**Kick-off: two-deck mobile robot base**

Schools, university labs and small workshops keep asking our catalogue desk for a plain two-deck mobile robot base. They add their own battery, motor driver, controller and sensors. We supply the rolling chassis, motors included, with bare leads. Plan for 200 a year, sold built or as kits.

What it must do:

- Carry 13.6 kg, battery included, in the middle of either deck. Take the load's centre of mass as 50 mm above that deck.
- Take the full load up and down a 1 in 12 ramp.
- Drive at 0.15 to 0.25 m/s, so that a pupil can catch it.
- Turn round in a 600 mm aisle.
- Run on 12 V and draw no more than 12 W while driving. A blocked wheel must not burn out a motor.
- Survive a 100 N sideways shove at the foot of one wheel when loaded.
- Stay within 370 x 370 mm on the floor, 440 mm in height and 5.5 kg without battery.
- Keep chassis and motors 40 mm clear of the floor.
- Give 170 mm of clear height between the decks and a clear 200 mm square on top. A 151 x 65 x 100 mm battery must go in and out without dismantling.
- Let customers fix equipment almost anywhere on the decks with hand tools.

Use is indoors and dry, about two hours a school day.

Materials and bought parts should stay under 130 dollars a base, with no money for tooling in the first year.

We have the usual light engineering shop: welding, lathes, mills, 3D printers, a press brake, saws, a router and a laser. Outside, we can call on foundries, moulders, platers, spring makers and the industrial, electrical and hardware catalogues.

## Design

## What the loads come to

I allow 4.5 kg for the base. With 13.6 kg on board it weighs 18.1 kg, or 178 N.

A 1 in 12 ramp pulls back with 178 x 0.083 = 15 N. Rolling resistance at 3% adds 5 N. The drives must therefore push with 20 N, which at 0.2 m/s is only 4 W. Gearing matters more than motor size.

The worst load on the structure is the 100 N shove, because it acts at floor level, far below the deck.

## Turning in a 600 mm aisle

| Running gear | Result |
|---|---|
| Car-type steering, 140 mm wheelbase, 45° lock | Sweeps a circle of about 730 mm; fails |
| Four driven wheels, skid steering | About 1.4 kg more, so 5.9 kg; fails, and doubles the drive cost |
| Two driven wheels and one swivel caster | Turns about the middle of its axle; chosen |

The rear deck corners lie 222 mm behind the axle and 152 mm to the side. They sweep a radius of 270 mm, a 539 mm circle.

Three wheels always stand on the floor, so both drives keep their grip without suspension. The price is a triangular stance, which tips sooner than a square one.

## Wheel size and place

At 25 rpm a 4 in wheel gives 0.13 m/s and leaves about 26 mm under the drive. An 8 in wheel gives 0.27 m/s. A 6 in wheel, 152.4 mm across, gives 0.20 m/s and leaves 51 mm under the motor brackets.

The axle sits 69.85 mm ahead of the deck's centre, and the track is 254 mm. The tyres then stay about 6 mm inside the front and side edges of a 304.8 mm square deck, where they don't catch furniture. They clear its underside by 7.6 mm.

A mould for our own wheel breaks the tooling limit. I buy a 6 x 1-1/2 in mower wheel and adapt its plain 1/2 in bore with a turned hub.

## Decks that take a wood screw

| Deck | Result |
|---|---|
| 4 mm aluminium | About 1 kg each; every fixing needs a drilled hole with a nut or thread |
| 9.5 mm softwood plywood | About 0.5 kg each; takes wood screws; chosen |

With 134 N in the middle of the 254 mm span between posts, the upper deck sees 134 x 254 / 4 = 8.5 N m, or 1.9 MPa; softwood plywood breaks at 20 or more along its face grain. The thickness also gives screws something to bite on.

Side panels would shut the battery in. Four corner posts leave each side open by 232.7 mm. Each post is a PVC pipe, 209.6 mm long, with a 10 in bolt through both decks and the pipe. One nut per corner clamps the lot. Threaded rod without pipes would need nuts on both faces of each deck, and levelling.

I tighten the nuts to only 3 N m, since the pipe ends press on softwood. Nylon inserts hold them when wood and PVC creep.

## The drive, from motor to tyre

| Each drive wheel | Torque |
|---|---|
| Needed on the ramp, 10 N x 76.2 mm | 0.76 N m |
| Gearmotor, rated | 1.13 N m |
| At a 1.3 A driver limit | 3.4 N m |
| Stalled at 2 A, no limit | 5.2 N m |

The bought gearmotor has 200:1 spur gears and takes 0.5 A at 12 V, so two draw 12 W. A resettable protector in each motor trips at 1.2 A. A blocked wheel can draw 2 A, but a 1.3 A driver limit is only 8% above the trip point.

With the load central, each wheel carries about 60 N, 33 mm outboard of the front bushing. The two bushings are 21 mm apart, so the front one takes 60 x 54 / 21 = 154 N, or 3.2 MPa. Plain bronze serves.

The shove adds 100 x 76.2 = 7.6 N m. The shaft's weakest point is where its flat begins, and with the wheel load it sees 9,400 / 43 = about 220 MPa there. C45 steel yields at roughly 340. The front bushing rises to 154 + 7,620 / 21 = 517 N for a moment, or 11 MPa.

**Bracket.** An angle of 3 mm aluminium hangs each gearbox under the deck. At its bend the shove and wheel load make 17.7 N m over a width of 88.9 mm, which gives 133 MPa. The sheet yields at about 160; at 2 mm it would bend. The same moment puts 15 MPa into the plywood if only the bracket's width, less two screw holes, bears it. Across the face grain it may not stand that, so the lower deck's grain must run from side to side; the model doesn't set it yet.

The motors stand back to back with 32 mm between their terminals, and each shaft sticks out 28 mm. Threading the second shaft in sideways would leave 4 mm between the terminals, too little for the leads, so the bracket has a slot open at the bottom and the gearbox slides up.

**Hub.** The shaft's end stops on the floor of the hub's blind bore. Two set screws lock it. They lie in the middle of an 11 mm gap between bracket and tyre, where a 1/4 in bit reaches them. Four screws from the inboard side drive the wheel.

## Bringing the caster down to the floor

A stock 3 in caster is 98 mm high, and the deck's underside is at 160 mm. Two coupling nuts and three washers on each bolt fill the 62 mm. They are catalogue parts and save turning 800 spacers a year. The caster overhangs the rear edge by 25.4 mm when trailing and swings clear of the motors.

## How the pieces are made

| Piece | Material | Process |
|---|---|---|
| Decks, 2 | plywood, bare | routed |
| Spacer pipes, 4 | PVC, 1/2 in schedule 40 | sawn, ends faced |
| Motor brackets, 2 | aluminium 5052-H32 | laser-cut, one bend, tumbled |
| Wheel hubs, 2 | aluminium 6061-T6 | turned, reamed, drilled, tapped |
| Mower wheels, 2 | PP and rubber | bought; four pilot holes drilled |
| Gearmotors, caster, fasteners | mostly steel and zinc | bought |

At 200 sets a year none of this needs a dedicated die or mould. The routed decks keep square, straight edges, and the bracket's single bend needs one brake setting.

## Leads

Each motor has a red and a black lead, with a capacitor across its tabs. All four rise through one grommet between the motors and end stripped above the lower deck. The bundle is 5.5 mm across in a 6.4 mm bore. A cable tie below the grommet keeps a pull off the solder joints.

## Assembly: wheels last

1. Screw the hubs to the wheels; solder capacitors and leads to the motors.
2. Pass the bolts up through the caster's plate, load the spacers, lower the deck, and fit the nuts and grommet.
3. Bolt on the bare brackets, set parallel. Their 6 mm holes leave room to line up the wheels.
4. Slide up the gearmotors, screw them on, and tie the leads.
5. Add pipes, upper deck and corner bolts.
6. Fit the wheels.

The tyres stand under the front corner nuts, with about 4 mm to the bolt ends, so the wheels must be off whenever those nuts are fitted or removed. A motor comes out downwards once its wheel and four screws are off, the cable tie is cut and its leads are free of the driver.

## Check against the brief

| Target | Verdict |
|---|---|
| 13.6 kg on either deck | Met on level floors; hard stops with it on the upper deck to be tested |
| 1 in 12 ramp (4.8°), full load | Met on the lower deck: tips at about 13°. **Missed on the upper deck** |
| 0.15 to 0.25 m/s | 0.20 at rated torque. **Missed down the ramp**: the motors run free at 25 x 5.2 / (5.2 - 1.13) = 32 rpm, or 0.255 m/s, and the loaded slope makes it about 0.27. The drivers' output must be capped, or a slower gearmotor chosen |
| 600 mm aisle | Met: 539 mm |
| 12 V, 12 W | Met at steady speed, with no margin: 2 x 0.5 A. With the drivers limited to 1.3 A, starts can take 2.6 A, or 31 W, for a moment; whether the 12 W covers starts is still to be asked of the buyer |
| Blocked wheel | To be tested, also at part throttle, where the current may stay under the trip point; the motor's heat there is still to be worked out |
| 100 N shove | To be tested; bracket at 133 of 160 MPa |
| 370 x 370 x 440 mm | Met: 330.2 x 304.8 x 396.6 |
| 5.5 kg | Met: about 4.5, estimated |
| 40 mm floor clearance | Met: 51 |
| 170 mm between decks | Met: 196 over the caster bolts' ends |
| 200 mm square on top | Met: 228 between washers |
| Battery access | Met: 232.7 mm opening, 117 mm of free floor between fasteners |
| Fixing almost anywhere with hand tools | Met: plywood takes wood screws |
| Indoor use, two hours a day | To be tested; the gearbox is closed against dust only |
| Under 130 dollars | Not costed, and a priced parts list must come before release; stock wheels, plywood, pipe and coupling nuts serve it |
| No tooling | Met: no dies or moulds; the jig for the wheels' pilot holes is made in the shop |
| Sold built or as kits | Kits not shown: a trial build must settle which steps, such as soldering, we do first |

The upper deck is the weak spot. A full load there puts the centre of mass about 371 mm up and, with the caster at its worst angle, 50 mm from the tipping line. That tips at about 8°. The ramp uses more than half of it, and a hard stop downhill can use the rest. The base can't be released until anti-tip wheels ahead of the drives and at the rear corners, not yet in the model that follows, are fitted and proved by hard stops on the ramp. Until then, heavy loads belong on the lower deck for ramps.

Still to be worked out are how high these wheels hang, and how their legs and the plywood take the blow when they catch a loaded base. At 70 mm ahead of the axle they need about 6 mm under them to clear the foot of the ramp, plus what the drive tyres give under load. Hung too high, they catch the base too late.

design.py (build123d, millimetres) builds the pieces and their assembly, and ends with product, the parts list, where each made piece names the folder of its shop programs. Its other words: bodies: what moves as one, the first standing still; joins: how the copies of a body hold; joints: a tree, each at 0 in the pose drawn; couples: gears, screws, belts and cables; rolls: how it runs on the floor; cables: drawn only; order: each copy with the way it comes from, and how far; show: about six seconds of the product at work; along: threaded on before the wire is fixed; in_place: wound, tied or threaded where it sits; carries: the load of its use; yearly: how many are made in a year; spec: the ratings, loads, sizes and flows of such a product; drives: what moves each axis; tools: tool points with their payload; tolerances: datums, sizes and fits that matter, by piece. Part 1 of 2:

FILE: design.py
"""Max '95 mobile robot base: two plywood decks on four pipes, two gearmotor drives and a swivel caster."""
from collections import namedtuple
from math import acos, cos, degrees, pi, radians, sin, tan

from build123d import *


# Frame; +x is forward and +y the robot's left
DECK = 304.8
DECK_T = 9.5  # 3/8 in plywood
GROUND_CLEARANCE = 160  # under the lower deck
PIPE_D, PIPE_BORE, PIPE_L = 21.3, 15.8, 209.6  # 1/2 in schedule 40 pipe, 8-1/4 in long
PIPE_CHAMFER = 0.4
POST_PITCH = 254
POST_HOLE = 11.1  # 7/16 in drill
WIRE_HOLE, WIRE_CHAMFER = 12.7, 1
LOWER_TOP = GROUND_CLEARANCE + DECK_T
UPPER_UNDERSIDE = LOWER_TOP + PIPE_L
UPPER_TOP = UPPER_UNDERSIDE + DECK_T
POSTS = [(sx * POST_PITCH / 2, sy * POST_PITCH / 2) for sx in (-1, 1) for sy in (-1, 1)]
POST_HEAD_TURNS = (45, 25, 30, 20)

# Inch hardware. Threads: diameter, pitch. Heads and nuts: across, height. Washers: bore, outside, thickness.
UNC_3_8, UNC_1_4, UNF_10, UNC_8 = (9.525, 25.4 / 16), (6.35, 25.4 / 20), (4.826, 25.4 / 32), (4.166, 25.4 / 32)
CORNER_HEAD, CORNER_WASHER = (14.3, 6), (11.1, 25.4, 2)
CORNER_BOLT_L, CORNER_THREAD_L, CORNER_NUT = 254, 32, (14.3, 8.3)
CASTER_BOLT_L, CASTER_THREAD_L, CASTER_HEAD, CASTER_NUT, CASTER_WASHER = 88.9, 19, (11.1, 4), (11.1, 5.6), (7.1, 15.9, 1.6)
CORNER_NUT_H, CASTER_NUT_H = 11.5, 8.2  # over the nylon insert
COUPLING_NUT = (12.7, 28.6)
DRIVE_HEAD, DRIVE_WASHER = (9.4, 3.4), (5.6, 14.3, 1.2)
DRIVE_SCREW_L, DRIVE_NUT, LOCK_WASHER = 25.4, (9.5, 3.2), (5.1, 8.5, 1.2)
MOTOR_SCREW_L, MOTOR_HEAD = 12.7, (8.2, 2.9)
HUB_SCREW_D, HUB_SCREW_L, HUB_HEAD = 2.9, 22, (5.5, 2.4)
SET_SCREW_L, SET_SCREW_KEY = 7.9, 2.4

# Drive layout
WHEEL_D, TYRE_W, TRACK = 152.4, 38, 254
WHEEL_TURN = 18
FRONT_LINE = 38.1  # the bracket's edge, from the deck's front
TOOL_GAP = 11  # between bracket and tyre; a 1/4 in bit passes down its middle to the set screws
BRACKET_W, BRACKET_FLANGE, BRACKET_T, BRACKET_BEND_R = 88.9, 76.2, 3, 4
BRACKET_TOE_W, BRACKET_TOE, BRACKET_SHOULDER, BRACKET_CORNER_R = 72, 25, 24, 6  # the leg narrows to its toe below the shaft
BRACKET_DECK_HOLE, BRACKET_MOTOR_HOLE, BRACKET_PILOT_SLOT = 6, 4.8, 16.4  # the deck holes leave room to line the wheels up
DRIVE_HOLE = 5.2  # 13/64 in drill
DRIVE_PITCH, DRIVE_ROWS = 54, (72, 34)  # along the base; from its centre line
AXLE_X = DECK / 2 - FRONT_LINE - BRACKET_W / 2
AXLE_Z = WHEEL_D / 2
BRACKET_RISE = GROUND_CLEARANCE - AXLE_Z
GEARBOX_FACE = (TRACK - TYRE_W) / 2 - TOOL_GAP - BRACKET_T  # from the centre line
DRIVE_HOLES = [(AXLE_X + sx * DRIVE_PITCH / 2, sy * row) for sy in (-1, 1) for row in DRIVE_ROWS for sx in (-1, 1)]

# Centre of the 6 x 1-1/2 in mower wheel; z runs outward from the wheel's middle plane
RIM_D, RIM_W, LIP_W = 97, 34, 2.5
SEAT_D, SEAT_W, LIP_T = 91, 24, 1.5  # between the lips
WALL, DRAFT, ROOT_R, DISH_R, EDGE_R = 3, 1, 1.5, 4, 1
BOSS_D, BOSS_FACE, WHEEL_BORE = 26, 11.5, 12.7
HUB_SEAT = -RIM_W / 2  # the boss's inboard end
RIBS, RIB_T, RIB_TOP = 4, 1.8, 7.5
BACK_RIBS, BACK_RIB_T, BACK_RIB_TOP = 12, 2.1, 11
SCREW_PILOT, SCREW_PILOT_DEPTH = 2.2, 15  # drilled into the bought wheel through a jig on its bore

# Its semi-pneumatic tyre; points of the section are (radius, z)
TYRE_STRETCH = 2  # its bore is so much smaller than the rim's seat
TYRE_BEAD, TYRE_BULGE, TYRE_SHOULDER = (49.5, 17.2), (61, TYRE_W / 2), (68, 18.5)
SIDE_RING, SIDE_RING_R = (65.5, 18), 1.2
TREAD_EDGE, TREAD_FLAT, TREAD_BLOCKS, TREAD_DEPTH = (73.5, 17.3), 20, 40, 2.5
DIAMOND_L, DIAMOND_GAP = 15, 2  # the middle of the tread
NOTCH_W, NOTCH_L, NOTCH_SLOPE = (1.5, 4.5), 15, 30
HOLLOW_AT, HOLLOW, HOLLOW_R, VENT_D = 60, (18, 27), 8, 2

# Wheel hub; z runs outward from the face that the wheel sits on
SHAFT_D, SHAFT_OUT = 7.94, 28  # 5/16 in gearmotor shaft
HUB_D, HUB_CHAMFER = 30, 0.5
HUB_GAP = 1  # left to the bracket when the shaft's end meets the floor of the bore
HUB_BACK = TRACK / 2 + HUB_SEAT - GEARBOX_FACE - BRACKET_T - HUB_GAP
HUB_BORE_DEPTH = SHAFT_OUT - BRACKET_T - HUB_GAP
HUB_DRILL, REAM_SHORT = 7.7, 0.6  # the reamer stops short of the floor
HUB_SPIGOT_D, HUB_SPIGOT_L = WHEEL_BORE - 0.05, 22  # for the mower wheel's 1/2 in bore
HUB_SCREWS, HUB_PCD, HUB_SCREW_HOLE, HUB_COUNTERBORE = 4, 19.6, 3.2, (6.2, 3)  # the 0.77 in hub pattern
HUB_SCREW_START = 180 / HUB_SCREWS
SET_SCREW_AT = -(TYRE_W + TOOL_GAP) / 2 - HUB_SEAT
SET_SCREW_TURNS = (0, 90)  # the first bears on the shaft's flat

# Gearmotor, 12 V, 25 rpm; z runs outward from its mounting face and y up from its shaft
GEARBOX_W, GEARBOX_H, GEARBOX_T, GEARBOX_BELOW, GEARBOX_WALL, GEARBOX_CORNER_R = 70, 76, 21, 22, 2, 7
MOUNT_PITCH, MOUNT_BOSS_D, MOUNT_DEPTH, COVER_RIVET_D = (56, 62), 11, 12, 4
PILOT_D, BUSHING_D, BUSHING_L, BUSHING_FLANGE = 16, 11, 5, (12.5, 1)
SHAFT_PLAY, SHAFT_FLAT, SHAFT_FLAT_L, SHAFT_CHAMFER, COLLAR_D, LEAD_IN = 0.03, 3.2, 24, 1, 11, 0.5
GEAR_PIN_D, GEAR_HUB_D, GEAR_PLAY, END_PLAY = 2.4, 4.4, 0.05, 0.15
PINION_TEETH, PINION_SHIFT, BACKLASH, PRESSURE_ANGLE = 12, 0.3, 0.06, 20
Stage = namedtuple("Stage", "module teeth direction z width")  # a wheel, and the direction from it to the pinion that drives it
STAGES = [Stage(0.8, 40, 45, -8, 4.5), Stage(0.6, 45, 160, -11.5, 3), Stage(0.5, 48, 150, -15, 3), Stage(0.5, 48, 17, -18.3, 2.8)]  # output first; 200:1
MOTOR_D, MOTOR_L, CAN_T, MOTOR_BOSS_D, MOTOR_SHAFT_D = 36, 50, 1, 11, 3.17
MAGNET_T, MAGNET_L, MAGNET_ARC, AIR_GAP = 4.5, 30, 130, 0.5
ARMATURE_AT, ARMATURE_L, ARMATURE_SLOTS, SLOT_W, WINDING_D, WINDING_L = -21, 24, 5, 2, 19, 34
COMMUTATOR_D, COMMUTATOR_AT, END_CAP_T = 8, -42.5, 3
TAB_PITCH, TAB_W, TAB_T, TAB_OUT, BRUSH = 24, 4, 0.6, 7, 4
PTC_CHIP = (1, 9, 7)
CAPACITOR_D, CAPACITOR_T, CAPACITOR_LEAD, CAPACITOR_AT = 7, 2.5, 0.6, (-8, -3.5)

# Motor leads, 20 AWG
LEAD_D, CORE_D, LEAD_PITCH = 2.2, 1, 2.3
GROMMET_D, GROMMET_BORE, GROMMET_LIP = 15.9, 6.4, 2.4
TIE_W, TIE_T, TIE_HEAD = 2.5, 1, (4.5, 4, 4.5)

# Swivel caster, 3 in; z runs up from the top of its plate
CASTER_D, CASTER_W, CASTER_TRAIL, CASTER_OVERHANG = 76.2, 28, 28, 25.4
CASTER_PLATE, CASTER_PITCH, CASTER_HOLE, CASTER_T, CASTER_CORNER_R = (65, 92), (44.5, 70), 7.9, 2, 8
STACK_NUTS, STACK_WASHERS = 2, 3
BALL_D, RACE_DEPTH, RACE_PLAY, RETAINER_T = 4.76, 0.5, 0.02, 0.6
UPPER_RACE, LOWER_RACE = (21, 20), (13, 12)  # radius, balls
KINGPIN_D, KINGPIN_HEAD, CROWN_D, CUP_D = 10, (16, 2), 50, 33
FORK_W, FORK_EYE_R, FORK_APRON, FORK_HEEL = 40, 11, 10, 32
CASTER_AXLE_D, CASTER_AXLE_HEAD, CASTER_HUB_D, CASTER_RIM_D, CASTER_WALL, CASTER_PLAY = 8, (14, 2.5), 18, 56, 3, 0.3
SWIVEL_X = -DECK / 2 - CASTER_OVERHANG + CASTER_D / 2 + CASTER_TRAIL
CASTER_H = GROUND_CLEARANCE - STACK_NUTS * COUPLING_NUT[1] - STACK_WASHERS * CASTER_WASHER[2]
CASTER_DROP = CASTER_H - CASTER_D / 2
RACE_GAP = BALL_D - 2 * RACE_DEPTH
CROWN_TOP = -CASTER_T - RACE_GAP
CUP_TOP = CROWN_TOP - CASTER_T - RACE_GAP
UPPER_BALLS_Z, LOWER_BALLS_Z = CROWN_TOP + RACE_GAP / 2, CUP_TOP + RACE_GAP / 2
CASTER_HOLES = [(SWIVEL_X + sx * CASTER_PITCH[0] / 2, sy * CASTER_PITCH[1] / 2) for sx in (-1, 1) for sy in (-1, 1)]

ON_BASE = (Align.CENTER, Align.CENTER, Align.MIN)
FROM_TOP = (Align.CENTER, Align.CENTER, Align.MAX)


def polar(radius, angle):
    return radius * cos(radians(angle)), radius * sin(radians(angle))


def arbor_places():
    """Where the output shaft, the three gear pins and the motor stand in the gearbox."""
    places = [(0, 0)]
    for stage in STAGES:
        dx, dy = polar(stage.module * (stage.teeth + PINION_TEETH) / 2, stage.direction)
        places.append((places[-1][0] + dx, places[-1][1] + dy))
    return places


ARBORS = arbor_places()
GEARBOX_MIDDLE = GEARBOX_H / 2 - GEARBOX_BELOW
MOUNT_HOLES = [(sx * MOUNT_PITCH[0] / 2, GEARBOX_MIDDLE + sy * MOUNT_PITCH[1] / 2) for sx in (-1, 1) for sy in (-1, 1)]
BRACKET_HOLES = [(sx * DRIVE_PITCH / 2, row - GEARBOX_FACE) for row in DRIVE_ROWS for sx in (-1, 1)]  # x, z
SET_SCREW_AXES = [Pos(0, 0, SET_SCREW_AT) * Rot(0, 0, turn) * Rot(90, 0, 0) for turn in SET_SCREW_TURNS]
SET_SCREW_TIPS = (SHAFT_FLAT, (SHAFT_D - SHAFT_PLAY) / 2)


# ---- Frame

def make_upper_deck():
    with BuildPart() as deck:
        with BuildSketch():
            Rectangle(DECK, DECK)
        extrude(amount=DECK_T)
        with Locations(*POSTS):
            Hole(POST_HOLE / 2)
    return deck.part


def make_lower_deck():
    with BuildPart() as deck:
        add(make_upper_deck())
        with Locations(*DRIVE_HOLES):
            Hole(DRIVE_HOLE / 2)
        with Locations(*CASTER_HOLES):
            Hole(CASTER_HOLE / 2)
        with Locations((AXLE_X, 0, DECK_T)):
            CounterSinkHole(WIRE_HOLE / 2, WIRE_HOLE / 2 + WIRE_CHAMFER, counter_sink_angle=90)
    return deck.part


def make_spacer_pipe():
    with BuildPart() as pipe:
        with BuildSketch():
            Circle(PIPE_D / 2)
            Circle(PIPE_BORE / 2, mode=Mode.SUBTRACT)
        extrude(amount=PIPE_L)
        chamfer(pipe.edges().filter_by(GeomType.CIRCLE).group_by(SortBy.RADIUS)[-1], PIPE_CHAMFER)
    return pipe.part


# ---- Drive unit

def make_motor_bracket():
    """An angle of bent sheet: the flange lies under the deck, and the leg carries the gearbox on z = 0, its pilot at the end of an open slot."""
    with BuildPart() as bracket:
        with BuildSketch(Plane.YZ) as section:
            flange_end, under = BRACKET_T - BRACKET_FLANGE, BRACKET_RISE - BRACKET_T
            Polygon((-BRACKET_TOE, 0), (under, 0), (under, flange_end), (BRACKET_RISE, flange_end),
                    (BRACKET_RISE, BRACKET_T), (-BRACKET_TOE, BRACKET_T), align=None)
            fillet(section.vertices().sort_by_distance((under, 0, 0))[0], BRACKET_BEND_R)
            fillet(section.vertices().sort_by_distance((BRACKET_RISE, BRACKET_T, 0))[0], BRACKET_BEND_R + BRACKET_T)
        extrude(amount=BRACKET_W / 2, both=True)
        with BuildSketch():
            Polygon((BRACKET_TOE_W / 2, -BRACKET_TOE), (BRACKET_W / 2, -BRACKET_TOE), (BRACKET_W / 2, BRACKET_RISE - BRACKET_SHOULDER), align=None)
            mirror(about=Plane.YZ)
            with Locations((0, -BRACKET_TOE / 2)):
                SlotCenterToCenter(BRACKET_TOE, BRACKET_PILOT_SLOT, rotation=90)
        extrude(amount=BRACKET_T, mode=Mode.SUBTRACT)
        toe = bracket.edges().filter_by(Axis.Z).group_by(Axis.Y)[0]
        tips = bracket.edges().filter_by(Axis.Y).group_by(Axis.Z)[0]
        fillet(toe + tips, BRACKET_CORNER_R)
        with BuildSketch():
            with Locations(*MOUNT_HOLES):
                Circle(BRACKET_MOTOR_HOLE / 2)
        extrude(amount=BRACKET_T, mode=Mode.SUBTRACT)
        with BuildSketch(Plane.XZ.offset(-BRACKET_RISE)):
            with Locations(*BRACKET_HOLES):
                Circle(BRACKET_DECK_HOLE / 2)
        extrude(amount=BRACKET_T, mode=Mode.SUBTRACT)
    return bracket.part


def make_wheel_hub():
    """The spigot carries the wheel by its bore and four screws drive it. The shaft stops on the floor of the blind bore, under two set screws."""
    with BuildPart() as hub:
        Cylinder(HUB_D / 2, HUB_BACK, align=FROM_TOP)
        Cylinder(HUB_SPIGOT_D / 2, HUB_SPIGOT_L, align=ON_BASE)
        with Locations((0, 0, -HUB_BACK)):
            Cylinder(HUB_DRILL / 2, HUB_BORE_DEPTH, align=ON_BASE, mode=Mode.SUBTRACT)
            Cylinder(SHAFT_D / 2, HUB_BORE_DEPTH - REAM_SHORT, align=ON_BASE, mode=Mode.SUBTRACT)
        rims = hub.edges().filter_by(GeomType.CIRCLE)
        ends = rims.group_by(Axis.Z)[0] + rims.group_by(Axis.Z)[-1]
        chamfer(ends + rims.group_by(SortBy.RADIUS)[-1], HUB_CHAMFER)
        with Locations(Plane.XY.offset(-HUB_BACK).reverse()), PolarLocations(HUB_PCD / 2, HUB_SCREWS, HUB_SCREW_START):
            CounterBoreHole(HUB_SCREW_HOLE / 2, HUB_COUNTERBORE[0] / 2, HUB_COUNTERBORE[1], HUB_BACK)
        with Locations(*SET_SCREW_AXES):
            Cylinder(UNF_10[0] / 2, HUB_D / 2, align=ON_BASE, mode=Mode.SUBTRACT)
    return hub.part


# ---- Mower wheel, bought as one unit

def make_wheel_centre():
    """A ribbed dish with a flared lip on each side of the tyre's seat, and a boss with a plain 1/2 in bore."""
    lean = tan(radians(DRAFT))
    edge, web, barrel = RIM_W / 2, WALL / 2, SEAT_D / 2 - WALL
    with BuildPart() as centre:
        with BuildSketch(Plane.XZ) as section:
            with BuildLine():  # web and rim, alike on both sides
                Polyline((WHEEL_BORE / 2, 0), (WHEEL_BORE / 2, web), (barrel, web), (barrel + (SEAT_W / 2 - web) * lean, SEAT_W / 2),
                         (RIM_D / 2 - LIP_W, edge), (RIM_D / 2, edge), (RIM_D / 2, edge - LIP_T), (SEAT_D / 2, SEAT_W / 2), (SEAT_D / 2, 0))
                mirror(about=Plane.XZ)
            make_face()
            Polygon((WHEEL_BORE / 2, HUB_SEAT), (BOSS_D / 2, HUB_SEAT), (BOSS_D / 2 + (-web - HUB_SEAT) * lean, -web),
                    (BOSS_D / 2 + (BOSS_FACE - web) * lean, web), (BOSS_D / 2, BOSS_FACE), (WHEEL_BORE / 2, BOSS_FACE), align=None)
            fillet(section.vertices().filter_by(lambda v: abs(v.Y) > edge - 0.01 and v.X > barrel), EDGE_R)
            fillet(section.vertices().sort_by_distance((BOSS_D / 2, BOSS_FACE, 0))[0], EDGE_R)
            fillet(section.vertices().filter_by(lambda v: BOSS_D < v.X < SEAT_D / 2 - 0.01 and abs(v.Y) < SEAT_W / 2 + 0.01), DISH_R)
            fillet(section.vertices().filter_by(lambda v: BOSS_D / 2 < v.X < BOSS_D and abs(abs(v.Y) - web) < 0.01), ROOT_R)
            chamfer(section.vertices().sort_by_distance((WHEEL_BORE / 2, HUB_SEAT, 0))[0], LEAD_IN)
        revolve(axis=Axis.Z)
        rib_from, rib_to = BOSS_D / 2 - 1, barrel + 1
        with BuildSketch():  # ribs of the outer face
            with PolarLocations((rib_from + rib_to) / 2, RIBS):
                Rectangle(rib_to - rib_from, RIB_T)
        extrude(amount=RIB_TOP, taper=DRAFT)
        with BuildSketch():  # inboard ribs
            with PolarLocations((rib_from + rib_to) / 2, BACK_RIBS, HUB_SCREW_START):
                Rectangle(rib_to - rib_from, BACK_RIB_T)
        extrude(amount=-BACK_RIB_TOP, taper=DRAFT)
        with Locations((0, 0, HUB_SEAT)), PolarLocations(HUB_PCD / 2, HUB_SCREWS, HUB_SCREW_START):
            Cylinder(SCREW_PILOT / 2, SCREW_PILOT_DEPTH, align=ON_BASE, mode=Mode.SUBTRACT)
    return centre.part


def make_tyre():
    """A hollow ring, vented to the rim, with a raised ring on each sidewall and a tread of diamonds between two rows of shoulder blocks."""
    crown, bore, pitch = WHEEL_D / 2, (SEAT_D - TYRE_STRETCH) / 2, pi * WHEEL_D / TREAD_BLOCKS
    inner, outer = (pitch - DIAMOND_GAP) / 2, (pitch + DIAMOND_GAP) / 2
    with BuildPart() as grooves:  # round one diamond, and from its tips out over the shoulders
        slope = Vector(-sin(radians(NOTCH_SLOPE)), 0, cos(radians(NOTCH_SLOPE)))
        with BuildSketch(Plane((crown - TREAD_DEPTH, 0, DIAMOND_L / 2 + DIAMOND_GAP / 2), x_dir=slope, z_dir=(slope.Z, 0, -slope.X))):
            Polygon((0, -NOTCH_W[0] / 2), (NOTCH_L, -NOTCH_W[1] / 2), (NOTCH_L, NOTCH_W[1] / 2), (0, NOTCH_W[0] / 2), align=None)
        extrude(amount=NOTCH_L / 2)
        mirror(about=Plane.XY)
        with BuildSketch(Plane.YZ.offset(crown - TREAD_DEPTH)):
            for half, mode in ((outer, Mode.ADD), (inner, Mode.SUBTRACT)):
                tip = DIAMOND_L / 2 * half / inner
                Polygon((half, 0), (0, tip), (-half, 0), (0, -tip), align=None, mode=mode)
            Rectangle(pitch + DIAMOND_GAP / 4, TYRE_W, mode=Mode.INTERSECT)
        extrude(amount=2 * TREAD_DEPTH)
    with BuildPart() as tyre:
        with BuildSketch(Plane.XZ):
            with BuildLine():
                Polyline((bore, 0), (bore, SEAT_W / 2), (RIM_D / 2, RIM_W / 2 - LIP_T), TYRE_BEAD)
                ThreePointArc(TYRE_BEAD, TYRE_BULGE, TYRE_SHOULDER)
                flat = Line((crown, 0), (crown, TREAD_FLAT / 2))
                TangentArc(flat @ 1, TREAD_EDGE, tangent=(0, 1))
                Line(TREAD_EDGE, TYRE_SHOULDER)
                mirror(about=Plane.XZ)
            make_face()
            with Locations(SIDE_RING, (SIDE_RING[0], -SIDE_RING[1])):
                Circle(SIDE_RING_R)
            with Locations((HOLLOW_AT, 0)):
                RectangleRounded(*HOLLOW, HOLLOW_R, mode=Mode.SUBTRACT)
        revolve(axis=Axis.Z)
        with Locations(Plane.XZ):
            Cylinder(VENT_D / 2, HOLLOW_AT, align=ON_BASE, mode=Mode.SUBTRACT)
        with PolarLocations(0, TREAD_BLOCKS):
            add(grooves.part, mode=Mode.SUBTRACT)
    return tyre.part


# ---- Gearmotor, bought as one unit

def gear_outline(module, teeth, shift, first_tooth):
    """A spur gear's face, with a tooth pointing in the direction first_tooth."""
    angle = radians(PRESSURE_ANGLE)
    pitch = module * teeth / 2
    base, tip, root = pitch * cos(angle), pitch + module * (1 + shift), pitch - module * (1.25 - shift)
    thickness = module * (pi / 2 + 2 * shift * tan(angle)) - BACKLASH

    def half_width(radius):
        roll = acos(min(base / radius, 1))
        return degrees(thickness / (2 * pitch) + tan(angle) - angle - tan(roll) + roll)

    radii = (root, (max(base, root) + tip) / 2, tip)
    edges = []
    for k in range(teeth):
        middle = first_tooth + 360 * k / teeth
        rising = [polar(r, middle - half_width(r)) for r in radii]
        falling = [polar(r, middle + half_width(r)) for r in radii[::-1]]
        edges += [Edge.make_three_point_arc(*rising), Edge.make_line(rising[-1], falling[0]), Edge.make_three_point_arc(*falling),
                  Edge.make_line(falling[-1], polar(root, middle + 360 / teeth - half_width(root)))]
    return Face(Wire(edges))


def stage_wheel(stage):
    return Pos(0, 0, stage.z) * gear_outline(stage.module, stage.teeth, -PINION_SHIFT, stage.direction + 180 / stage.teeth)


def stage_pinion(stage, z):
    return Pos(0, 0, z) * gear_outline(stage.module, PINION_TEETH, PINION_SHIFT, stage.direction + 180)


def gearbox_outline(inset=0):
    with BuildSketch() as outline:
        with Locations((0, GEARBOX_MIDDLE)):
            RectangleRounded(GEARBOX_W - 2 * inset, GEARBOX_H - 2 * inset, GEARBOX_CORNER_R - inset)
    return outline.sketch


def make_gearbox_housing():
    depth = GEARBOX_T - GEARBOX_WALL
    with BuildPart() as housing:
        extrude(gearbox_outline(), -depth)
        extrude(Pos(0, 0, -GEARBOX_WALL) * gearbox_outline(GEARBOX_WALL), -depth, mode=Mode.SUBTRACT)
        Cylinder(PILOT_D / 2, BUSHING_L - GEARBOX_WALL, align=ON_BASE)
        chamfer(housing.edges().group_by(Axis.Z)[-1], LEAD_IN)
        Hole(BUSHING_D / 2)
        with Locations(*MOUNT_HOLES):
            Cylinder(MOUNT_BOSS_D / 2, depth, align=FROM_TOP)
            Cylinder(COVER_RIVET_D / 2, GEARBOX_T, align=FROM_TOP)
            Cylinder(UNC_8[0] / 2, MOUNT_DEPTH, align=FROM_TOP, mode=Mode.SUBTRACT)
        with Locations(*ARBORS[1:-1]):
            Cylinder(GEAR_PIN_D / 2, GEARBOX_T, align=FROM_TOP)
    return housing.part


def make_gearbox_cover():
    with BuildPart() as cover:
        extrude(gearbox_outline(), -GEARBOX_WALL)
        Cylinder(PILOT_D / 2, BUSHING_L, align=FROM_TOP)
        Hole(BUSHING_D / 2)
        with Locations(*ARBORS[1:-1]):
            Hole(GEAR_PIN_D / 2)
        with Locations(*MOUNT_HOLES):
            Hole(COVER_RIVET_D / 2)
        with Locations(ARBORS[-1]):
            Hole(MOTOR_BOSS_D / 2)
    return cover.part


def make_output_bushing():
    with BuildPart() as bushing:
        Cylinder(BUSHING_D / 2, BUSHING_L, align=ON_BASE)
        Cylinder(BUSHING_FLANGE[0] / 2, BUSHING_FLANGE[1], align=FROM_TOP)
        Hole(SHAFT_D / 2)
    return bushing.part


def make_output_shaft():
    """The output gear and a collar stand between the flanges of the two bushings."""
    inside = GEARBOX_WALL + BUSHING_FLANGE[1] + END_PLAY
    with BuildPart() as shaft:
        with Locations((0, 0, SHAFT_OUT)):
            Cylinder((SHAFT_D - SHAFT_PLAY) / 2, SHAFT_OUT + GEARBOX_T + BUSHING_L - GEARBOX_WALL, align=FROM_TOP)
        chamfer(shaft.edges().group_by(Axis.Z)[-1], SHAFT_CHAMFER)
        with Locations((0, -SHAFT_FLAT, SHAFT_OUT)):
            Box(SHAFT_D, SHAFT_D, SHAFT_FLAT_L, align=(Align.CENTER, Align.MAX, Align.MAX), mode=Mode.SUBTRACT)
        with Locations((0, 0, -inside)):
            Cylinder(COLLAR_D / 2, GEARBOX_T - 2 * inside, align=FROM_TOP)
        extrude(stage_wheel(STAGES[0]), STAGES[0].width, dir=(0, 0, 1))
    return shaft.part


def cluster_gear(stage, slower):
    """The wheel of one stage and the pinion of the next slower one, on a hub that runs on a fixed pin."""
    inside, step = GEARBOX_WALL + END_PLAY, stage.z + stage.width
    with BuildPart() as gear:
        with Locations((0, 0, -inside)):
            Cylinder(GEAR_HUB_D / 2, GEARBOX_T - 2 * inside, align=FROM_TOP)
        extrude(stage_wheel(stage), stage.width, dir=(0, 0, 1))
        extrude(stage_pinion(slower, step), slower.z + slower.width - step, dir=(0, 0, 1))
        Hole((GEAR_PIN_D + GEAR_PLAY) / 2)
    return gear.part


def make_first_gear():
    return cluster_gear(STAGES[3], STAGES[2])


def make_second_gear():
    return cluster_gear(STAGES[2], STAGES[1])


def make_third_gear():
    return cluster_gear(STAGES[1], STAGES[0])


def make_motor_can():
    """Its front face lies on z = 0; the bearing boss stands in the gearbox cover."""
    with BuildPart() as can:
        Cylinder(MOTOR_D / 2, MOTOR_L - END_CAP_T, align=FROM_TOP)
        fillet(can.edges().group_by(Axis.Z)[-1], CAN_T)
        with Locations((0, 0, -CAN_T)):
            Cylinder(MOTOR_D / 2 - CAN_T, MOTOR_L, align=FROM_TOP, mode=Mode.SUBTRACT)
        Cylinder(MOTOR_BOSS_D / 2, GEARBOX_WALL, align=ON_BASE)
        Hole((MOTOR_SHAFT_D + GEAR_PLAY) / 2)
    return can.part


def make_motor_magnet():
    with BuildPart() as magnet:
        with BuildSketch(Plane.XZ):
            with Locations((MOTOR_D / 2 - CAN_T - MAGNET_T / 2, ARMATURE_AT)):
                Rectangle(MAGNET_T, MAGNET_L)
        revolve(axis=Axis.Z, revolution_arc=MAGNET_ARC)
    return magnet.part


def make_motor_rotor():
    """Shaft, slotted armature with its winding, commutator and pinion."""
    armature_r = MOTOR_D / 2 - CAN_T - MAGNET_T - AIR_GAP
    pinion_z = STAGES[-1].z + GEARBOX_T
    with BuildPart() as rotor:
        with Locations((0, 0, ARMATURE_AT)):
            Cylinder(armature_r, ARMATURE_L)
            with PolarLocations(armature_r, ARMATURE_SLOTS):
                Box(2 * armature_r - WINDING_D + 1, SLOT_W, ARMATURE_L, mode=Mode.SUBTRACT)
            Cylinder(WINDING_D / 2, WINDING_L)
        with Locations((0, 0, -CAN_T - END_PLAY)):
            Cylinder(COMMUTATOR_D / 2, MOTOR_L - END_CAP_T - CAN_T - 2 * END_PLAY, align=FROM_TOP)
        with Locations((0, 0, pinion_z)):
            Cylinder(MOTOR_SHAFT_D / 2, MOTOR_L + pinion_z, align=FROM_TOP)
        extrude(stage_pinion(STAGES[-1], pinion_z), STAGES[-1].width, dir=(0, 0, 1))
    return rotor.part


def make_motor_end_cap():
    with BuildPart() as cap:
        Cylinder(MOTOR_D / 2, END_CAP_T, align=ON_BASE)
        chamfer(cap.edges().group_by(Axis.Z)[0], LEAD_IN)
        Cylinder(MOTOR_BOSS_D / 2, CAN_T, align=FROM_TOP)
        Hole((MOTOR_SHAFT_D + GEAR_PLAY) / 2)
        with GridLocations(TAB_PITCH, 0, 2, 1):
            Box(TAB_T, TAB_W, END_CAP_T, align=ON_BASE, mode=Mode.SUBTRACT)
    return cap.part


def make_motor_terminal():
    """A solder tab through the end cap, with the brush that it carries; z = 0 is the cap's outer face."""
    brush_z = MOTOR_L + COMMUTATOR_AT
    with BuildPart() as terminal:
        with Locations((TAB_PITCH / 2, 0, -TAB_OUT)):
            Box(TAB_T, TAB_W, TAB_OUT + brush_z + BRUSH / 2, align=ON_BASE)
        with Locations((TAB_PITCH / 2, 0, brush_z)):
            Box((TAB_PITCH - COMMUTATOR_D) / 2, BRUSH, BRUSH, align=(Align.MAX, Align.CENTER, Align.CENTER))
    return terminal.part


def make_motor_protector():
    """The motor's other terminal: a resettable PTC chip lies between its tab and its brush, inside the can."""
    with BuildPart() as protector:
        add(make_motor_terminal())
        with Locations(((TAB_PITCH - TAB_T - PTC_CHIP[0]) / 2, 0, MOTOR_L + COMMUTATOR_AT)):
            Box(*PTC_CHIP)
    return protector.part


def make_suppression_capacitor():
    """A ceramic disc whose two leads lie against the motor's tabs."""
    reach, (drop, z) = (TAB_PITCH - TAB_T) / 2, CAPACITOR_AT
    with BuildPart() as capacitor:
        with Locations((0, drop, z)):
            Cylinder(CAPACITOR_D / 2, CAPACITOR_T)
        fillet(capacitor.edges().filter_by(GeomType.CIRCLE), CAPACITOR_T / 2.5)
        with BuildSketch(Plane.XY.offset(z)):
            Polygon((0, drop), (reach, -TAB_W / 4), (reach, TAB_W / 4), (reach - CAPACITOR_LEAD, TAB_W / 4),
                    (reach - CAPACITOR_LEAD, CAPACITOR_LEAD / 2 - TAB_W / 4), (0, drop + CAPACITOR_LEAD), align=None)
            mirror(about=Plane.YZ)
        extrude(amount=CAPACITOR_LEAD / 2, both=True)
    return capacitor.part


# ---- Swivel caster, bought as one unit

def make_caster_plate():
    """The top plate with its raceway, and the kingpin with the race cup riveted on."""
    with BuildPart() as plate:
        with BuildSketch():
            RectangleRounded(*CASTER_PLATE, CASTER_CORNER_R)
            with GridLocations(*CASTER_PITCH, 2, 2):
                Circle(CASTER_HOLE / 2, mode=Mode.SUBTRACT)
        extrude(amount=-CASTER_T)
        Cylinder(KINGPIN_D / 2, -CUP_TOP, align=FROM_TOP)
        Cylinder(KINGPIN_HEAD[0] / 2, KINGPIN_HEAD[1], align=ON_BASE)
        with Locations((0, 0, CUP_TOP)):
            Cylinder(CUP_D / 2, CASTER_T, align=FROM_TOP)
            Cylinder(KINGPIN_HEAD[0] / 2, CASTER_T + KINGPIN_HEAD[1], align=FROM_TOP)
        fillet(plate.edges().group_by(Axis.Z)[0] + plate.edges().group_by(Axis.Z)[-1], KINGPIN_HEAD[1] * 0.75)
        for (radius, _), z in ((UPPER_RACE, UPPER_BALLS_Z), (LOWER_RACE, LOWER_BALLS_Z)):
            with Locations((0, 0, z)):
                Torus(radius, (BALL_D + RACE_PLAY) / 2, mode=Mode.SUBTRACT)
    return plate.part


def make_caster_fork():
    """A crown with a raceway on each face, and two legs that trail behind it."""
    with BuildPart() as fork:
        with BuildSketch(Plane.XZ):
            with BuildLine():
                eye = CenterArc((-CASTER_TRAIL, -CASTER_DROP), FORK_EYE_R, 180, 145)
                Polyline(eye @ 1, (FORK_W / 2, CROWN_TOP - FORK_APRON), (FORK_W / 2, CROWN_TOP), (-CROWN_D / 2, CROWN_TOP),
                         (-FORK_HEEL, CROWN_TOP - FORK_APRON), eye @ 0)
            make_face()
            with Locations((-CASTER_TRAIL, -CASTER_DROP)):
                Circle(CASTER_AXLE_D / 2, mode=Mode.SUBTRACT)
        extrude(amount=FORK_W / 2, both=True)
        for width, top, mode in ((FORK_W, CROWN_TOP, Mode.INTERSECT), (FORK_W - 2 * CASTER_T, CROWN_TOP - CASTER_T, Mode.SUBTRACT)):
            with BuildSketch(Plane.XY.offset(top)):
                with Locations((-CASTER_D / 2, 0)):
                    SlotCenterToCenter(CASTER_D, width)
            extrude(amount=-CASTER_H, mode=mode)
        with Locations((0, 0, CROWN_TOP)):
            Cylinder(CROWN_D / 2, CASTER_T, align=FROM_TOP)
        Hole((KINGPIN_D + CASTER_PLAY) / 2)
        for (radius, _), z in ((UPPER_RACE, UPPER_BALLS_Z), (LOWER_RACE, LOWER_BALLS_Z)):
            with Locations((0, 0, z)):
                Torus(radius, (BALL_D + RACE_PLAY) / 2, mode=Mode.SUBTRACT)
    return fork.part


def ball_row(radius, count):
    """A row of balls."""
    with BuildPart() as row:
        with BuildSketch():
            Circle(radius + 0.6 * BALL_D)
            Circle(radius - 0.6 * BALL_D, mode=Mode.SUBTRACT)
        extrude(amount=RETAINER_T / 2, both=True)
        with PolarLocations(radius, count):
            Sphere(BALL_D / 2)
    return row.part


def make_load_balls():
    return ball_row(*UPPER_RACE)


def make_retaining_balls():
    return ball_row(*LOWER_RACE)


def make_caster_axle():
    with BuildPart() as axle:
        Cylinder(CASTER_AXLE_D / 2, FORK_W / 2, align=ON_BASE)
        with Locations((0, 0, FORK_W / 2)):
            Cylinder(CASTER_AXLE_HEAD[0] / 2, CASTER_AXLE_HEAD[1], align=ON_BASE)
        fillet(axle.edges().group_by(Axis.Z)[-1], CASTER_AXLE_HEAD[1] * 0.75)
        mirror(about=Plane.XY)
    return axle.part


def make_caster_wheel():
    bore, hub_end, rim = (CASTER_AXLE_D + CASTER_PLAY) / 2, FORK_W / 2 - CASTER_T - CASTER_PLAY, CASTER_RIM_D / 2
    with BuildPart() as wheel:
        with BuildSketch(Plane.XZ):
            Polygon((bore, 0), (rim, 0), (rim, CASTER_W / 2), (rim - CASTER_WALL, CASTER_W / 2), (rim - 2 * CASTER_WALL, CASTER_WALL),
                    (CASTER_HUB_D / 2 + CASTER_WALL, CASTER_WALL), (CASTER_HUB_D / 2, hub_end), (bore, hub_end), align=None)
            mirror(about=Plane.XZ)
        revolve(axis=Axis.Z)
    return wheel.part


def make_caster_tyre():
    with BuildPart() as tyre:
        Cylinder(CASTER_D / 2, CASTER_W)
        fillet(tyre.edges().filter_by(GeomType.CIRCLE), CASTER_W / 5)
        Hole(CASTER_RIM_D / 2)
    return tyre.part


# ---- Hardware

def hexagon(across, height, both_ends):
    """A hexagon on z = 0 with its corners turned off at 30 degrees."""
    corner = across / 2 / cos(radians(30))
    drop = (corner + 0.5 - 0.47 * across) * tan(radians(30))
    with BuildPart() as prism:
        with BuildSketch():
            RegularPolygon(corner, 6)
        extrude(amount=height)
        with BuildSketch(Plane.XZ):
            Polygon((0, 0), (0.47 * across, 0), (corner + 0.5, drop if both_ends else 0), (corner + 0.5, height - drop),
                    (0.47 * across, height), (0, height), align=None)
        revolve(axis=Axis.Z, mode=Mode.INTERSECT)
    return prism.part


def hex_bolt(thread, length, head):
    with BuildPart() as bolt:
        Cylinder(thread[0] / 2, length, align=FROM_TOP)
        chamfer(bolt.edges().group_by(Axis.Z)[0], thread[1] / 2)
        add(hexagon(*head, both_ends=False))
    return bolt.part


def hex_nut(thread, size):
    with BuildPart() as nut:
        add(hexagon(*size, both_ends=True))
        Hole(thread[0] / 2)
    return nut.part


def lock_nut(thread, size, height):
    """A hexagon under a round crown that holds the nylon insert."""
    with BuildPart() as nut:
        Cylinder(0.45 * size[0], height, align=ON_BASE)
        fillet(nut.edges().group_by(Axis.Z)[-1], thread[1] / 2)
        add(hexagon(*size, both_ends=True))
        Hole(thread[0] / 2)
    return nut.part


def flat_washer(bore, outside, thickness):
    with BuildPart() as washer:
        Cylinder(outside / 2, thickness, align=ON_BASE)
        fillet(washer.edges().group_by(Axis.Z)[-1], thickness / 4)
        Hole(bore / 2)
    return washer.part


def pan_screw(d, length, head, point):
    """A pan head with a cross recess; point is the length of the tapered tip."""
    across, height = head
    with BuildPart() as screw:
        with BuildSketch(Plane.XZ):
            with BuildLine():
                Polyline((0, height), (0, -length), (max(d / 2 - point, d / 10), -length), (d / 2, point - length), (d / 2, 0), (across / 2, 0), (across / 2, height * 0.4))
                RadiusArc((across / 2, height * 0.4), (across / 4, height), -across / 2)
                Line((across / 4, height), (0, height))
            make_face()
        revolve(axis=Axis.Z)
        for plane in (Plane.XZ, Plane.YZ):
            with BuildSketch(plane):
                Polygon((-d / 6, height / 4), (d / 6, height / 4), (d / 2, height), (-d / 2, height), align=None)
            extrude(amount=d / 9, both=True, mode=Mode.SUBTRACT)
    return screw.part


def make_corner_bolt():
    return hex_bolt(UNC_3_8, CORNER_BOLT_L, CORNER_HEAD)


def make_corner_nut():
    return lock_nut(UNC_3_8, CORNER_NUT, CORNER_NUT_H)


def make_corner_washer():
    return flat_washer(*CORNER_WASHER)


def make_caster_bolt():
    return hex_bolt(UNC_1_4, CASTER_BOLT_L, CASTER_HEAD)


def make_caster_nut():
    return lock_nut(UNC_1_4, CASTER_NUT, CASTER_NUT_H)


def make_caster_washer():
    return flat_washer(*CASTER_WASHER)


def make_coupling_nut():
    return hex_nut(UNC_3_8, COUPLING_NUT)


def make_drive_screw():
    return pan_screw(UNF_10[0], DRIVE_SCREW_L, DRIVE_HEAD, UNF_10[1] / 2)


def make_drive_nut():
    return hex_nut(UNF_10, DRIVE_NUT)


def make_drive_washer():
    return flat_washer(*DRIVE_WASHER)


def make_lock_washer():
    """A split ring, pressed flat."""
    with BuildPart() as washer:
        add(flat_washer(*LOCK_WASHER))
        Box(LOCK_WASHER[1], LOCK_WASHER[2] / 2, LOCK_WASHER[2], align=(Align.MIN, Align.CENTER, Align.MIN), mode=Mode.SUBTRACT)
    return washer.part


def make_motor_screw():
    return pan_screw(UNC_8[0], MOTOR_SCREW_L, MOTOR_HEAD, UNC_8[1] / 2)


def make_hub_screw():
    return pan_screw(HUB_SCREW_D, HUB_SCREW_L, HUB_HEAD, 0.8 * HUB_SCREW_D)


def make_set_screw():
    with BuildPart() as screw:
        Cylinder(UNF_10[0] / 2, SET_SCREW_L, align=FROM_TOP)
        chamfer(screw.edges().group_by(Axis.Z)[0], UNF_10[1])
        with BuildSketch():
            RegularPolygon(SET_SCREW_KEY / 2, 6, major_radius=False)
        extrude(amount=-SET_SCREW_L / 2, mode=Mode.SUBTRACT)
    return screw.part


def make_grommet():
    """Its groove starts on z = 0."""
    with BuildPart() as grommet:
        with Locations((0, 0, -GROMMET_LIP), (0, 0, DECK_T)):
            Cylinder(GROMMET_D / 2, GROMMET_LIP, align=ON_BASE)
        Cylinder(WIRE_HOLE / 2, DECK_T, align=ON_BASE)
        Hole(GROMMET_BORE / 2)
        fillet(grommet.edges().group_by(Axis.Z)[0] + grommet.edges().group_by(Axis.Z)[-1], GROMMET_LIP / 2)
    return grommet.part


def make_cable_tie():
    """Drawn tight round the four leads and cut off; under the grommet it takes a pull off the motors' tabs."""
    bundle = LEAD_PITCH + LEAD_D
    with BuildPart() as tie:
        with BuildSketch():
            RectangleRounded(bundle + 2 * TIE_T, bundle + 2 * TIE_T, LEAD_D / 2 + TIE_T)
            RectangleRounded(bundle, bundle, LEAD_D / 2, mode=Mode.SUBTRACT)
        extrude(amount=TIE_W / 2, both=True)
        with Locations((bundle / 2, 0, 0)):
            Box(*TIE_HEAD, align=(Align.MIN, Align.CENTER, Align.CENTER))
    return tie.part

# ---- Places: the right drive first, then the left one, which is the same unit turned round

SIDES = ("right", "left")
DRIVES = [Pos(AXLE_X, 0, AXLE_Z) * Rot(0, 0, turn) * Rot(90, 0, 0) * Pos(0, 0, GEARBOX_FACE) for turn in (0, 180)]
MOTORS = [drive * Pos(*ARBORS[-1], -GEARBOX_T) for drive in DRIVES]
END_CAPS = [motor * Pos(0, 0, -MOTOR_L) for motor in MOTORS]
WHEELS = [drive * Pos(0, 0, TRACK / 2 - GEARBOX_FACE) * Rot(0, 0, WHEEL_TURN) for drive in DRIVES]
HUBS = [wheel * Pos(0, 0, HUB_SEAT) for wheel in WHEELS]
SWIVEL = Pos(SWIVEL_X, 0, CASTER_H)
CASTER_AXLE = SWIVEL * Pos(-CASTER_TRAIL, 0, -CASTER_DROP) * Rot(90, 0, 0)
FLIP = Rot(180, 0, 0)
UNDER_BRACKET = GROUND_CLEARANCE - BRACKET_T
UNDER_PLATE = CASTER_H - CASTER_T
TIE_Z = GROUND_CLEARANCE - GROMMET_LIP - TIE_HEAD[2] / 2

if __name__ == "__main__":
    spacer_pipe, corner_bolt, corner_nut, corner_washer = make_spacer_pipe(), make_corner_bolt(), make_corner_nut(), make_corner_washer()
    motor_bracket, wheel_hub, wheel_centre, tyre = make_motor_bracket(), make_wheel_hub(), make_wheel_centre(), make_tyre()
    drive_screw, drive_nut, drive_washer, lock_washer = make_drive_screw(), make_drive_nut(), make_drive_washer(), make_lock_washer()
    motor_screw, hub_screw, set_screw = make_motor_screw(), make_hub_screw(), make_set_screw()
    housing, cover, bushing, output_shaft = make_gearbox_housing(), make_gearbox_cover(), make_output_bushing(), make_output_shaft()
    first_gear, second_gear, third_gear = make_first_gear(), make_second_gear(), make_third_gear()
    can, magnet, rotor, end_cap = make_motor_can(), make_motor_magnet(), make_motor_rotor(), make_motor_end_cap()
    terminal, protector, capacitor = make_motor_terminal(), make_motor_protector(), make_suppression_capacitor()
    caster_bolt, caster_nut, caster_washer, coupling_nut = make_caster_bolt(), make_caster_nut(), make_caster_washer(), make_coupling_nut()
    assembly = Compound(children=[
        Pos(0, 0, GROUND_CLEARANCE) * make_lower_deck(),  # Lower deck-1
        Pos(0, 0, UPPER_UNDERSIDE) * make_upper_deck(),  # Upper deck-1
        *[Pos(*at, LOWER_TOP) * spacer_pipe for at in POSTS],  # Spacer pipe
        *[Pos(*at, UPPER_TOP + CORNER_WASHER[2]) * Rot(0, 0, turn) * corner_bolt for at, turn in zip(POSTS, POST_HEAD_TURNS)],  # Corner bolt
        *[Pos(*at, UPPER_TOP) * corner_washer for at in POSTS],  # Corner washer
        *[Pos(*at, GROUND_CLEARANCE) * FLIP * corner_washer for at in POSTS],  # Corner washer
        *[Pos(*at, GROUND_CLEARANCE - CORNER_WASHER[2]) * FLIP * corner_nut for at in POSTS],  # Corner nut
        *[drive * motor_bracket for drive in DRIVES],  # Motor bracket
        *[Pos(*at, LOWER_TOP + DRIVE_WASHER[2]) * drive_screw for at in DRIVE_HOLES],  # Drive screw
        *[Pos(*at, LOWER_TOP) * drive_washer for at in DRIVE_HOLES],  # Drive washer
        *[Pos(*at, UNDER_BRACKET) * FLIP * drive_washer for at in DRIVE_HOLES],  # Drive washer
        *[Pos(*at, UNDER_BRACKET - DRIVE_WASHER[2]) * FLIP * lock_washer for at in DRIVE_HOLES],  # Lock washer
        *[Pos(*at, UNDER_BRACKET - DRIVE_WASHER[2] - LOCK_WASHER[2]) * FLIP * drive_nut for at in DRIVE_HOLES],  # Drive nut
        *[drive * Pos(*at, BRACKET_T) * motor_screw for drive in DRIVES for at in MOUNT_HOLES],  # Motor screw
        *[drive * housing for drive in DRIVES],  # Gearbox housing
        *[drive * Pos(0, 0, GEARBOX_WALL - GEARBOX_T) * cover for drive in DRIVES],  # Gearbox cover
        *[drive * seat * bushing for drive in DRIVES for seat in (Pos(0, 0, -GEARBOX_WALL), Pos(0, 0, GEARBOX_WALL - GEARBOX_T) * FLIP)],  # Output bushing
        *[drive * Rot(0, 0, WHEEL_TURN) * output_shaft for drive in DRIVES],  # Output shaft
        *[drive * Pos(*ARBORS[1]) * third_gear for drive in DRIVES],  # Third gear
        *[drive * Pos(*ARBORS[2]) * second_gear for drive in DRIVES],  # Second gear
        *[drive * Pos(*ARBORS[3]) * first_gear for drive in DRIVES],  # First gear
        *[motor * can for motor in MOTORS],  # Motor can
        *[motor * Rot(0, 0, turn - MAGNET_ARC / 2) * magnet for motor in MOTORS for turn in (0, 180)],  # Motor magnet
        *[motor * rotor for motor in MOTORS],  # Motor rotor
        *[cap * end_cap for cap in END_CAPS],  # Motor end cap
        *[cap * terminal for cap in END_CAPS],  # Motor terminal
        *[cap * Rot(0, 0, 180) * protector for cap in END_CAPS],  # Motor protector
        *[cap * capacitor for cap in END_CAPS],  # Suppression capacitor
        *[hub * wheel_hub for hub in HUBS],  # Wheel hub
        *[hub * axis * Pos(0, 0, tip + SET_SCREW_L) * set_screw for hub in HUBS for axis, tip in zip(SET_SCREW_AXES, SET_SCREW_TIPS)],  # Set screw
        *[hub * at * Pos(0, 0, HUB_COUNTERBORE[1] - HUB_BACK) * FLIP * hub_screw for hub in HUBS for at in PolarLocations(HUB_PCD / 2, HUB_SCREWS, HUB_SCREW_START)],  # Hub screw
        *[wheel * wheel_centre for wheel in WHEELS],  # Wheel centre
        *[wheel * tyre for wheel in WHEELS],  # Tyre
        Pos(AXLE_X, 0, GROUND_CLEARANCE) * make_grommet(),  # Grommet-1
        Pos(AXLE_X, 0, TIE_Z) * make_cable_tie(),  # Cable tie-1
        SWIVEL * make_caster_plate(),  # Caster plate-1
        SWIVEL * make_caster_fork(),  # Caster fork-1
        SWIVEL * Pos(0, 0, UPPER_BALLS_Z) * make_load_balls(),  # Load balls-1
        SWIVEL * Pos(0, 0, LOWER_BALLS_Z) * make_retaining_balls(),  # Retaining balls-1
        CASTER_AXLE * make_caster_axle(),  # Caster axle-1
        CASTER_AXLE * make_caster_wheel(),  # Caster wheel-1
        CASTER_AXLE * make_caster_tyre(),  # Caster tyre-1
        *[Pos(*at, UNDER_PLATE - CASTER_WASHER[2]) * FLIP * caster_bolt for at in CASTER_HOLES],  # Caster bolt
        *[Pos(*at, CASTER_H + k * COUPLING_NUT[1]) * coupling_nut for k in range(STACK_NUTS) for at in CASTER_HOLES],  # Coupling nut
        *[Pos(*at, UNDER_PLATE) * FLIP * caster_washer for at in CASTER_HOLES],  # Caster washer
        *[Pos(*at, GROUND_CLEARANCE - (STACK_WASHERS - k) * CASTER_WASHER[2]) * caster_washer for k in range(STACK_WASHERS) for at in CASTER_HOLES],  # Caster washer
        *[Pos(*at, LOWER_TOP) * caster_washer for at in CASTER_HOLES],  # Caster washer
        *[Pos(*at, LOWER_TOP + CASTER_WASHER[2]) * caster_nut for at in CASTER_HOLES],  # Caster nut
    ])


# ---- Product

GEARMOTOR = "brushed DC gear motor 12 V 0.5 A, 25 rpm, 1.13 N m, 200:1 steel spur gears, 5/16 in shaft, with PTC thermal protector"
MOWER_WHEEL = "mower wheel 6 x 1-1/2 in, semi-pneumatic diamond tread, plastic centre, 1/2 in plain bore"
CASTER = "plate swivel caster, 3 in rubber wheel, double ball race, 55 kg"
PEAK_TORQUE, STALL_TORQUE = 3.4, 5.2  # N m at the drivers' 1.3 A limit, and at 2 A straight off the battery, which the steel teeth bear at 280 MPa
DECK_FINISH = "#cba286 plywood"  # bare softwood veneer
UP, DOWN = [0, 0, 1], [0, 0, -1]
OUTWARD = [[0, -1, 0], [0, 1, 0]]
GEAR_TRAIN = ["Output shaft", "Third gear", "Second gear", "First gear", "Motor rotor"]
MOTOR_TABS = ["Motor terminal", "Motor protector"]
GEAR_JOINTS = ["wheel", "third gear", "second gear", "first gear", "rotor"]
FORK_COPIES = ["Caster fork-1", "Caster axle-1", "Load balls-1", "Retaining balls-1"]
ROLLER_COPIES = ["Caster wheel-1", "Caster tyre-1"]


def copies(name, count, batch=0):
    """The names of one batch of count copies."""
    return [f"{name}-{batch * count + k + 1}" for k in range(count)]


def point(place, x=0, y=0, z=0):
    return [round(v, 3) for v in (place * Pos(x, y, z)).position]


def thread(size, male, start, end):
    return {"male": male, "d": size[0], "pitch": size[1], "from": list(start), "to": list(end)}


def hardware(name, *threads, material="cold-heading steel C10C", finish="zinc steel"):
    return {"bought": name, "material": material, "finish": finish, **({"threads": list(threads)} if threads else {})}


def bolt_thread(size, length, threaded):
    return thread(size, True, (0, 0, threaded - length), (0, 0, -length))


def nut_thread(size, height):
    return thread(size, False, (0, 0, 0), (0, 0, height))


def unit_part(unit, material, finish, grams):
    return {"bought": unit, "material": material, "finish": finish, "grams": grams}


def gearmotor_copies(k):
    return [*(f"{name}-{k + 1}" for name in ("Gearbox housing", "Gearbox cover", "Motor can", "Motor end cap", *MOTOR_TABS, *GEAR_TRAIN)),
            *(copy for name in ("Output bushing", "Motor magnet") for copy in copies(name, 2, k))]


def drive_bodies(k):
    n = k + 1
    return {f"{SIDES[k]} wheel": [f"Output shaft-{n}", f"Wheel hub-{n}", f"Wheel centre-{n}", f"Tyre-{n}",
                                 *copies("Set screw", len(SET_SCREW_AXES), k), *copies("Hub screw", HUB_SCREWS, k)],
            **{f"{SIDES[k]} {joint}": [f"{piece}-{n}"] for joint, piece in zip(GEAR_JOINTS[1:], GEAR_TRAIN[1:])}}


def drive_joints(k):
    return [{"name": f"{SIDES[k]} {joint}", "type": "hinge", "on": "frame", "moves": f"{SIDES[k]} {joint}",
             "at": point(DRIVES[k], *at, -GEARBOX_T / 2), "axis": [0, 1, 0]} for joint, at in zip(GEAR_JOINTS, ARBORS)]


def drive_couples(k):
    return [{"follows": f"{SIDES[k]} {GEAR_JOINTS[s + 1]}", "drive": f"{SIDES[k]} {GEAR_JOINTS[s]}", "ratio": -stage.teeth / PINION_TEETH,
             "between": [f"{GEAR_TRAIN[s + 1]}-{k + 1}", f"{GEAR_TRAIN[s]}-{k + 1}"]} for s, stage in enumerate(STAGES)]


def drive_groups(k):
    """Built aside: the wheel, drilled for its four screws, on its hub; and the gearmotor with its capacitor and leads."""
    n, inward = k + 1, OUTWARD[1 - k]
    return [
        {"group": f"{SIDES[k]} wheel", "steps": [
            {"put": [f"Wheel centre-{n}", f"Tyre-{n}"]},
            {"put": [f"Wheel hub-{n}"], "from": inward, "travel": 40},
            {"put": copies("Hub screw", HUB_SCREWS, k), "from": inward, "travel": 30}]},
        {"group": f"{SIDES[k]} gearmotor", "steps": [
            {"put": gearmotor_copies(k)},
            {"put": [f"Suppression capacitor-{n}"], "from": inward, "travel": 15}]},
    ]


def gearmotor_steps(k):
    return [{"put": [f"@{SIDES[k]} gearmotor"], "from": DOWN, "travel": 110},
            {"put": copies("Motor screw", len(MOUNT_HOLES), k), "from": OUTWARD[k], "travel": 35}]


def wheel_steps(k):
    """The wheel goes on to its stop; the set screws come in between bracket and tyre and take 3 N m, the one on the flat first."""
    set_screws = zip(copies("Set screw", len(SET_SCREW_AXES), k), (HUBS[k] * axis for axis in SET_SCREW_AXES))
    return [{"put": [f"@{SIDES[k]} wheel"], "from": OUTWARD[k], "travel": 60},
            *({"put": [screw], "from": [round(v, 3) for v in Plane(axis).z_dir], "travel": 80} for screw, axis in set_screws)]


def lead(k, pole, colour, path):
    """A motor lead from its tab up through the wire hole and along path, and its stripped end."""
    tab = point(END_CAPS[k], pole * TAB_PITCH / 2, 0, 1 - TAB_OUT)
    hole = [AXLE_X + (LEAD_PITCH if tab[0] > AXLE_X else -LEAD_PITCH) / 2, OUTWARD[k][1] * LEAD_PITCH / 2]
    *bends, (end, way) = path
    tip = [round(a + b, 1) for a, b in zip(end, way)]
    return [{"d": LEAD_D, "finish": f"{colour} plastic", "through": [
                ["frame", tab, OUTWARD[1 - k]], ["frame", [tab[0], OUTWARD[k][1] * 2 * LEAD_D, tab[2] + 16], UP],
                ["frame", [*hole, TIE_Z - 5], UP], ["frame", [*hole, LOWER_TOP + 5], UP],
                *(["frame", at, direction] for at, direction in bends), ["frame", end, way]]},
            {"d": CORE_D, "finish": "copper", "through": [["frame", end, way], ["frame", tip, way]]}]


product = {
    "name": "Max '95 two-deck mobile robot base",
    "yearly": 200,
    "pieces": {
        "Lower deck": {"folder": "lower_deck", "material": "plywood", "finish": DECK_FINISH},
        "Upper deck": {"folder": "upper_deck", "material": "plywood", "finish": DECK_FINISH},
        "Spacer pipe": {"folder": "spacer_pipe", "material": "PVC", "finish": "white plastic"},
        "Motor bracket": {"folder": "motor_bracket", "material": "aluminium 5052-H32", "finish": "aluminium"},
        "Wheel hub": {"folder": "wheel_hub", "material": "aluminium 6061-T6", "finish": "aluminium",
                      "threads": [thread(UNF_10, False, point(axis, z=HUB_D / 2), point(axis, z=SHAFT_D / 2)) for axis in SET_SCREW_AXES]},
        # A stock wheel, with estimated masses; the only work on it is drilling four pilot holes in its boss.
        "Wheel centre": unit_part(MOWER_WHEEL, "PP", "white plastic", 58),
        "Tyre": unit_part(MOWER_WHEEL, "rubber NR", "black rubber", 280),
        "Corner bolt": hardware("hex bolt 3/8-16 x 10 in", bolt_thread(UNC_3_8, CORNER_BOLT_L, CORNER_THREAD_L)),
        # Wood and PVC creep, so the corner and caster nuts lock by themselves. A corner nut takes 3 N m, half of it in the insert.
        "Corner nut": hardware("nylon-insert lock nut 3/8-16", nut_thread(UNC_3_8, CORNER_NUT_H)),
        "Corner washer": hardware("flat washer 3/8 in USS", material="steel DC01"),
        "Drive screw": hardware("pan head screw #10-32 x 1 in, cross recess", bolt_thread(UNF_10, DRIVE_SCREW_L, DRIVE_SCREW_L)),
        "Drive nut": hardware("hex nut #10-32", nut_thread(UNF_10, DRIVE_NUT[1])),
        "Drive washer": hardware("flat washer #10", material="steel DC01"),
        "Lock washer": hardware("split lock washer #10", material="spring steel"),
        "Motor screw": hardware("pan head screw #8-32 x 1/2 in, cross recess, with thread lock patch", bolt_thread(UNC_8, MOTOR_SCREW_L, MOTOR_SCREW_L)),
        "Set screw": hardware("socket set screw #10-32 x 5/16 in, cup point, with thread lock patch", bolt_thread(UNF_10, SET_SCREW_L, SET_SCREW_L),
                              material="alloy steel 42CrMo4", finish="blackened steel"),
        "Hub screw": {"bought": f"TAPPING {HUB_SCREW_D}x{HUB_SCREW_L}"},
        "Grommet": {"bought": "rubber grommet for a 1/2 in hole in a 3/8 in panel, 1/4 in bore", "material": "rubber EPDM", "finish": "black rubber"},
        "Cable tie": {"bought": "cable tie 2.5 x 100", "material": "PA6", "finish": "black plastic"},
        "Caster bolt": hardware("hex bolt 1/4-20 x 3-1/2 in", bolt_thread(UNC_1_4, CASTER_BOLT_L, CASTER_THREAD_L)),
        "Caster nut": hardware("nylon-insert lock nut 1/4-20", nut_thread(UNC_1_4, CASTER_NUT_H)),
        "Caster washer": hardware("flat washer 1/4 in SAE", material="steel DC01"),
        "Coupling nut": hardware("coupling nut 3/8-16 x 1-1/8 in, as a plain spacer"),
        "Gearbox housing": {**unit_part(GEARMOTOR, "zinc", "zinc", 140),
                            "threads": [thread(UNC_8, False, (*at, 0), (*at, -MOUNT_DEPTH)) for at in MOUNT_HOLES]},
        "Gearbox cover": unit_part(GEARMOTOR, "zinc", "zinc", 70),
        "Output bushing": unit_part(GEARMOTOR, "phosphor bronze", "bronze", 2.5),
        "Output shaft": unit_part(GEARMOTOR, "steel C45", "steel", 50),
        "Third gear": unit_part(GEARMOTOR, "steel C45", "steel", 17),
        "Second gear": unit_part(GEARMOTOR, "steel C45", "steel", 12),
        "First gear": unit_part(GEARMOTOR, "steel C45", "steel", 11),
        "Motor can": unit_part(GEARMOTOR, "steel DC01", "zinc steel", 48),
        "Motor magnet": unit_part(GEARMOTOR, "ferrite", "dark grey paint", 22),
        "Motor rotor": unit_part(GEARMOTOR, "electrical steel M400-50A", "copper", 90),
        "Motor end cap": unit_part(GEARMOTOR, "PA6-GF30", "black plastic", 4),
        "Motor terminal": unit_part(GEARMOTOR, "brass C260", "brass", 0.6),
        "Motor protector": unit_part(GEARMOTOR, "brass C260", "brass", 0.8),
        "Suppression capacitor": {"bought": "ceramic disc capacitor 100 nF 50 V", "material": "ceramic", "finish": "blue plastic", "grams": 0.3},
        "Caster plate": unit_part(CASTER, "steel DC01", "zinc steel", 115),
        "Caster fork": unit_part(CASTER, "steel DC01", "zinc steel", 115),
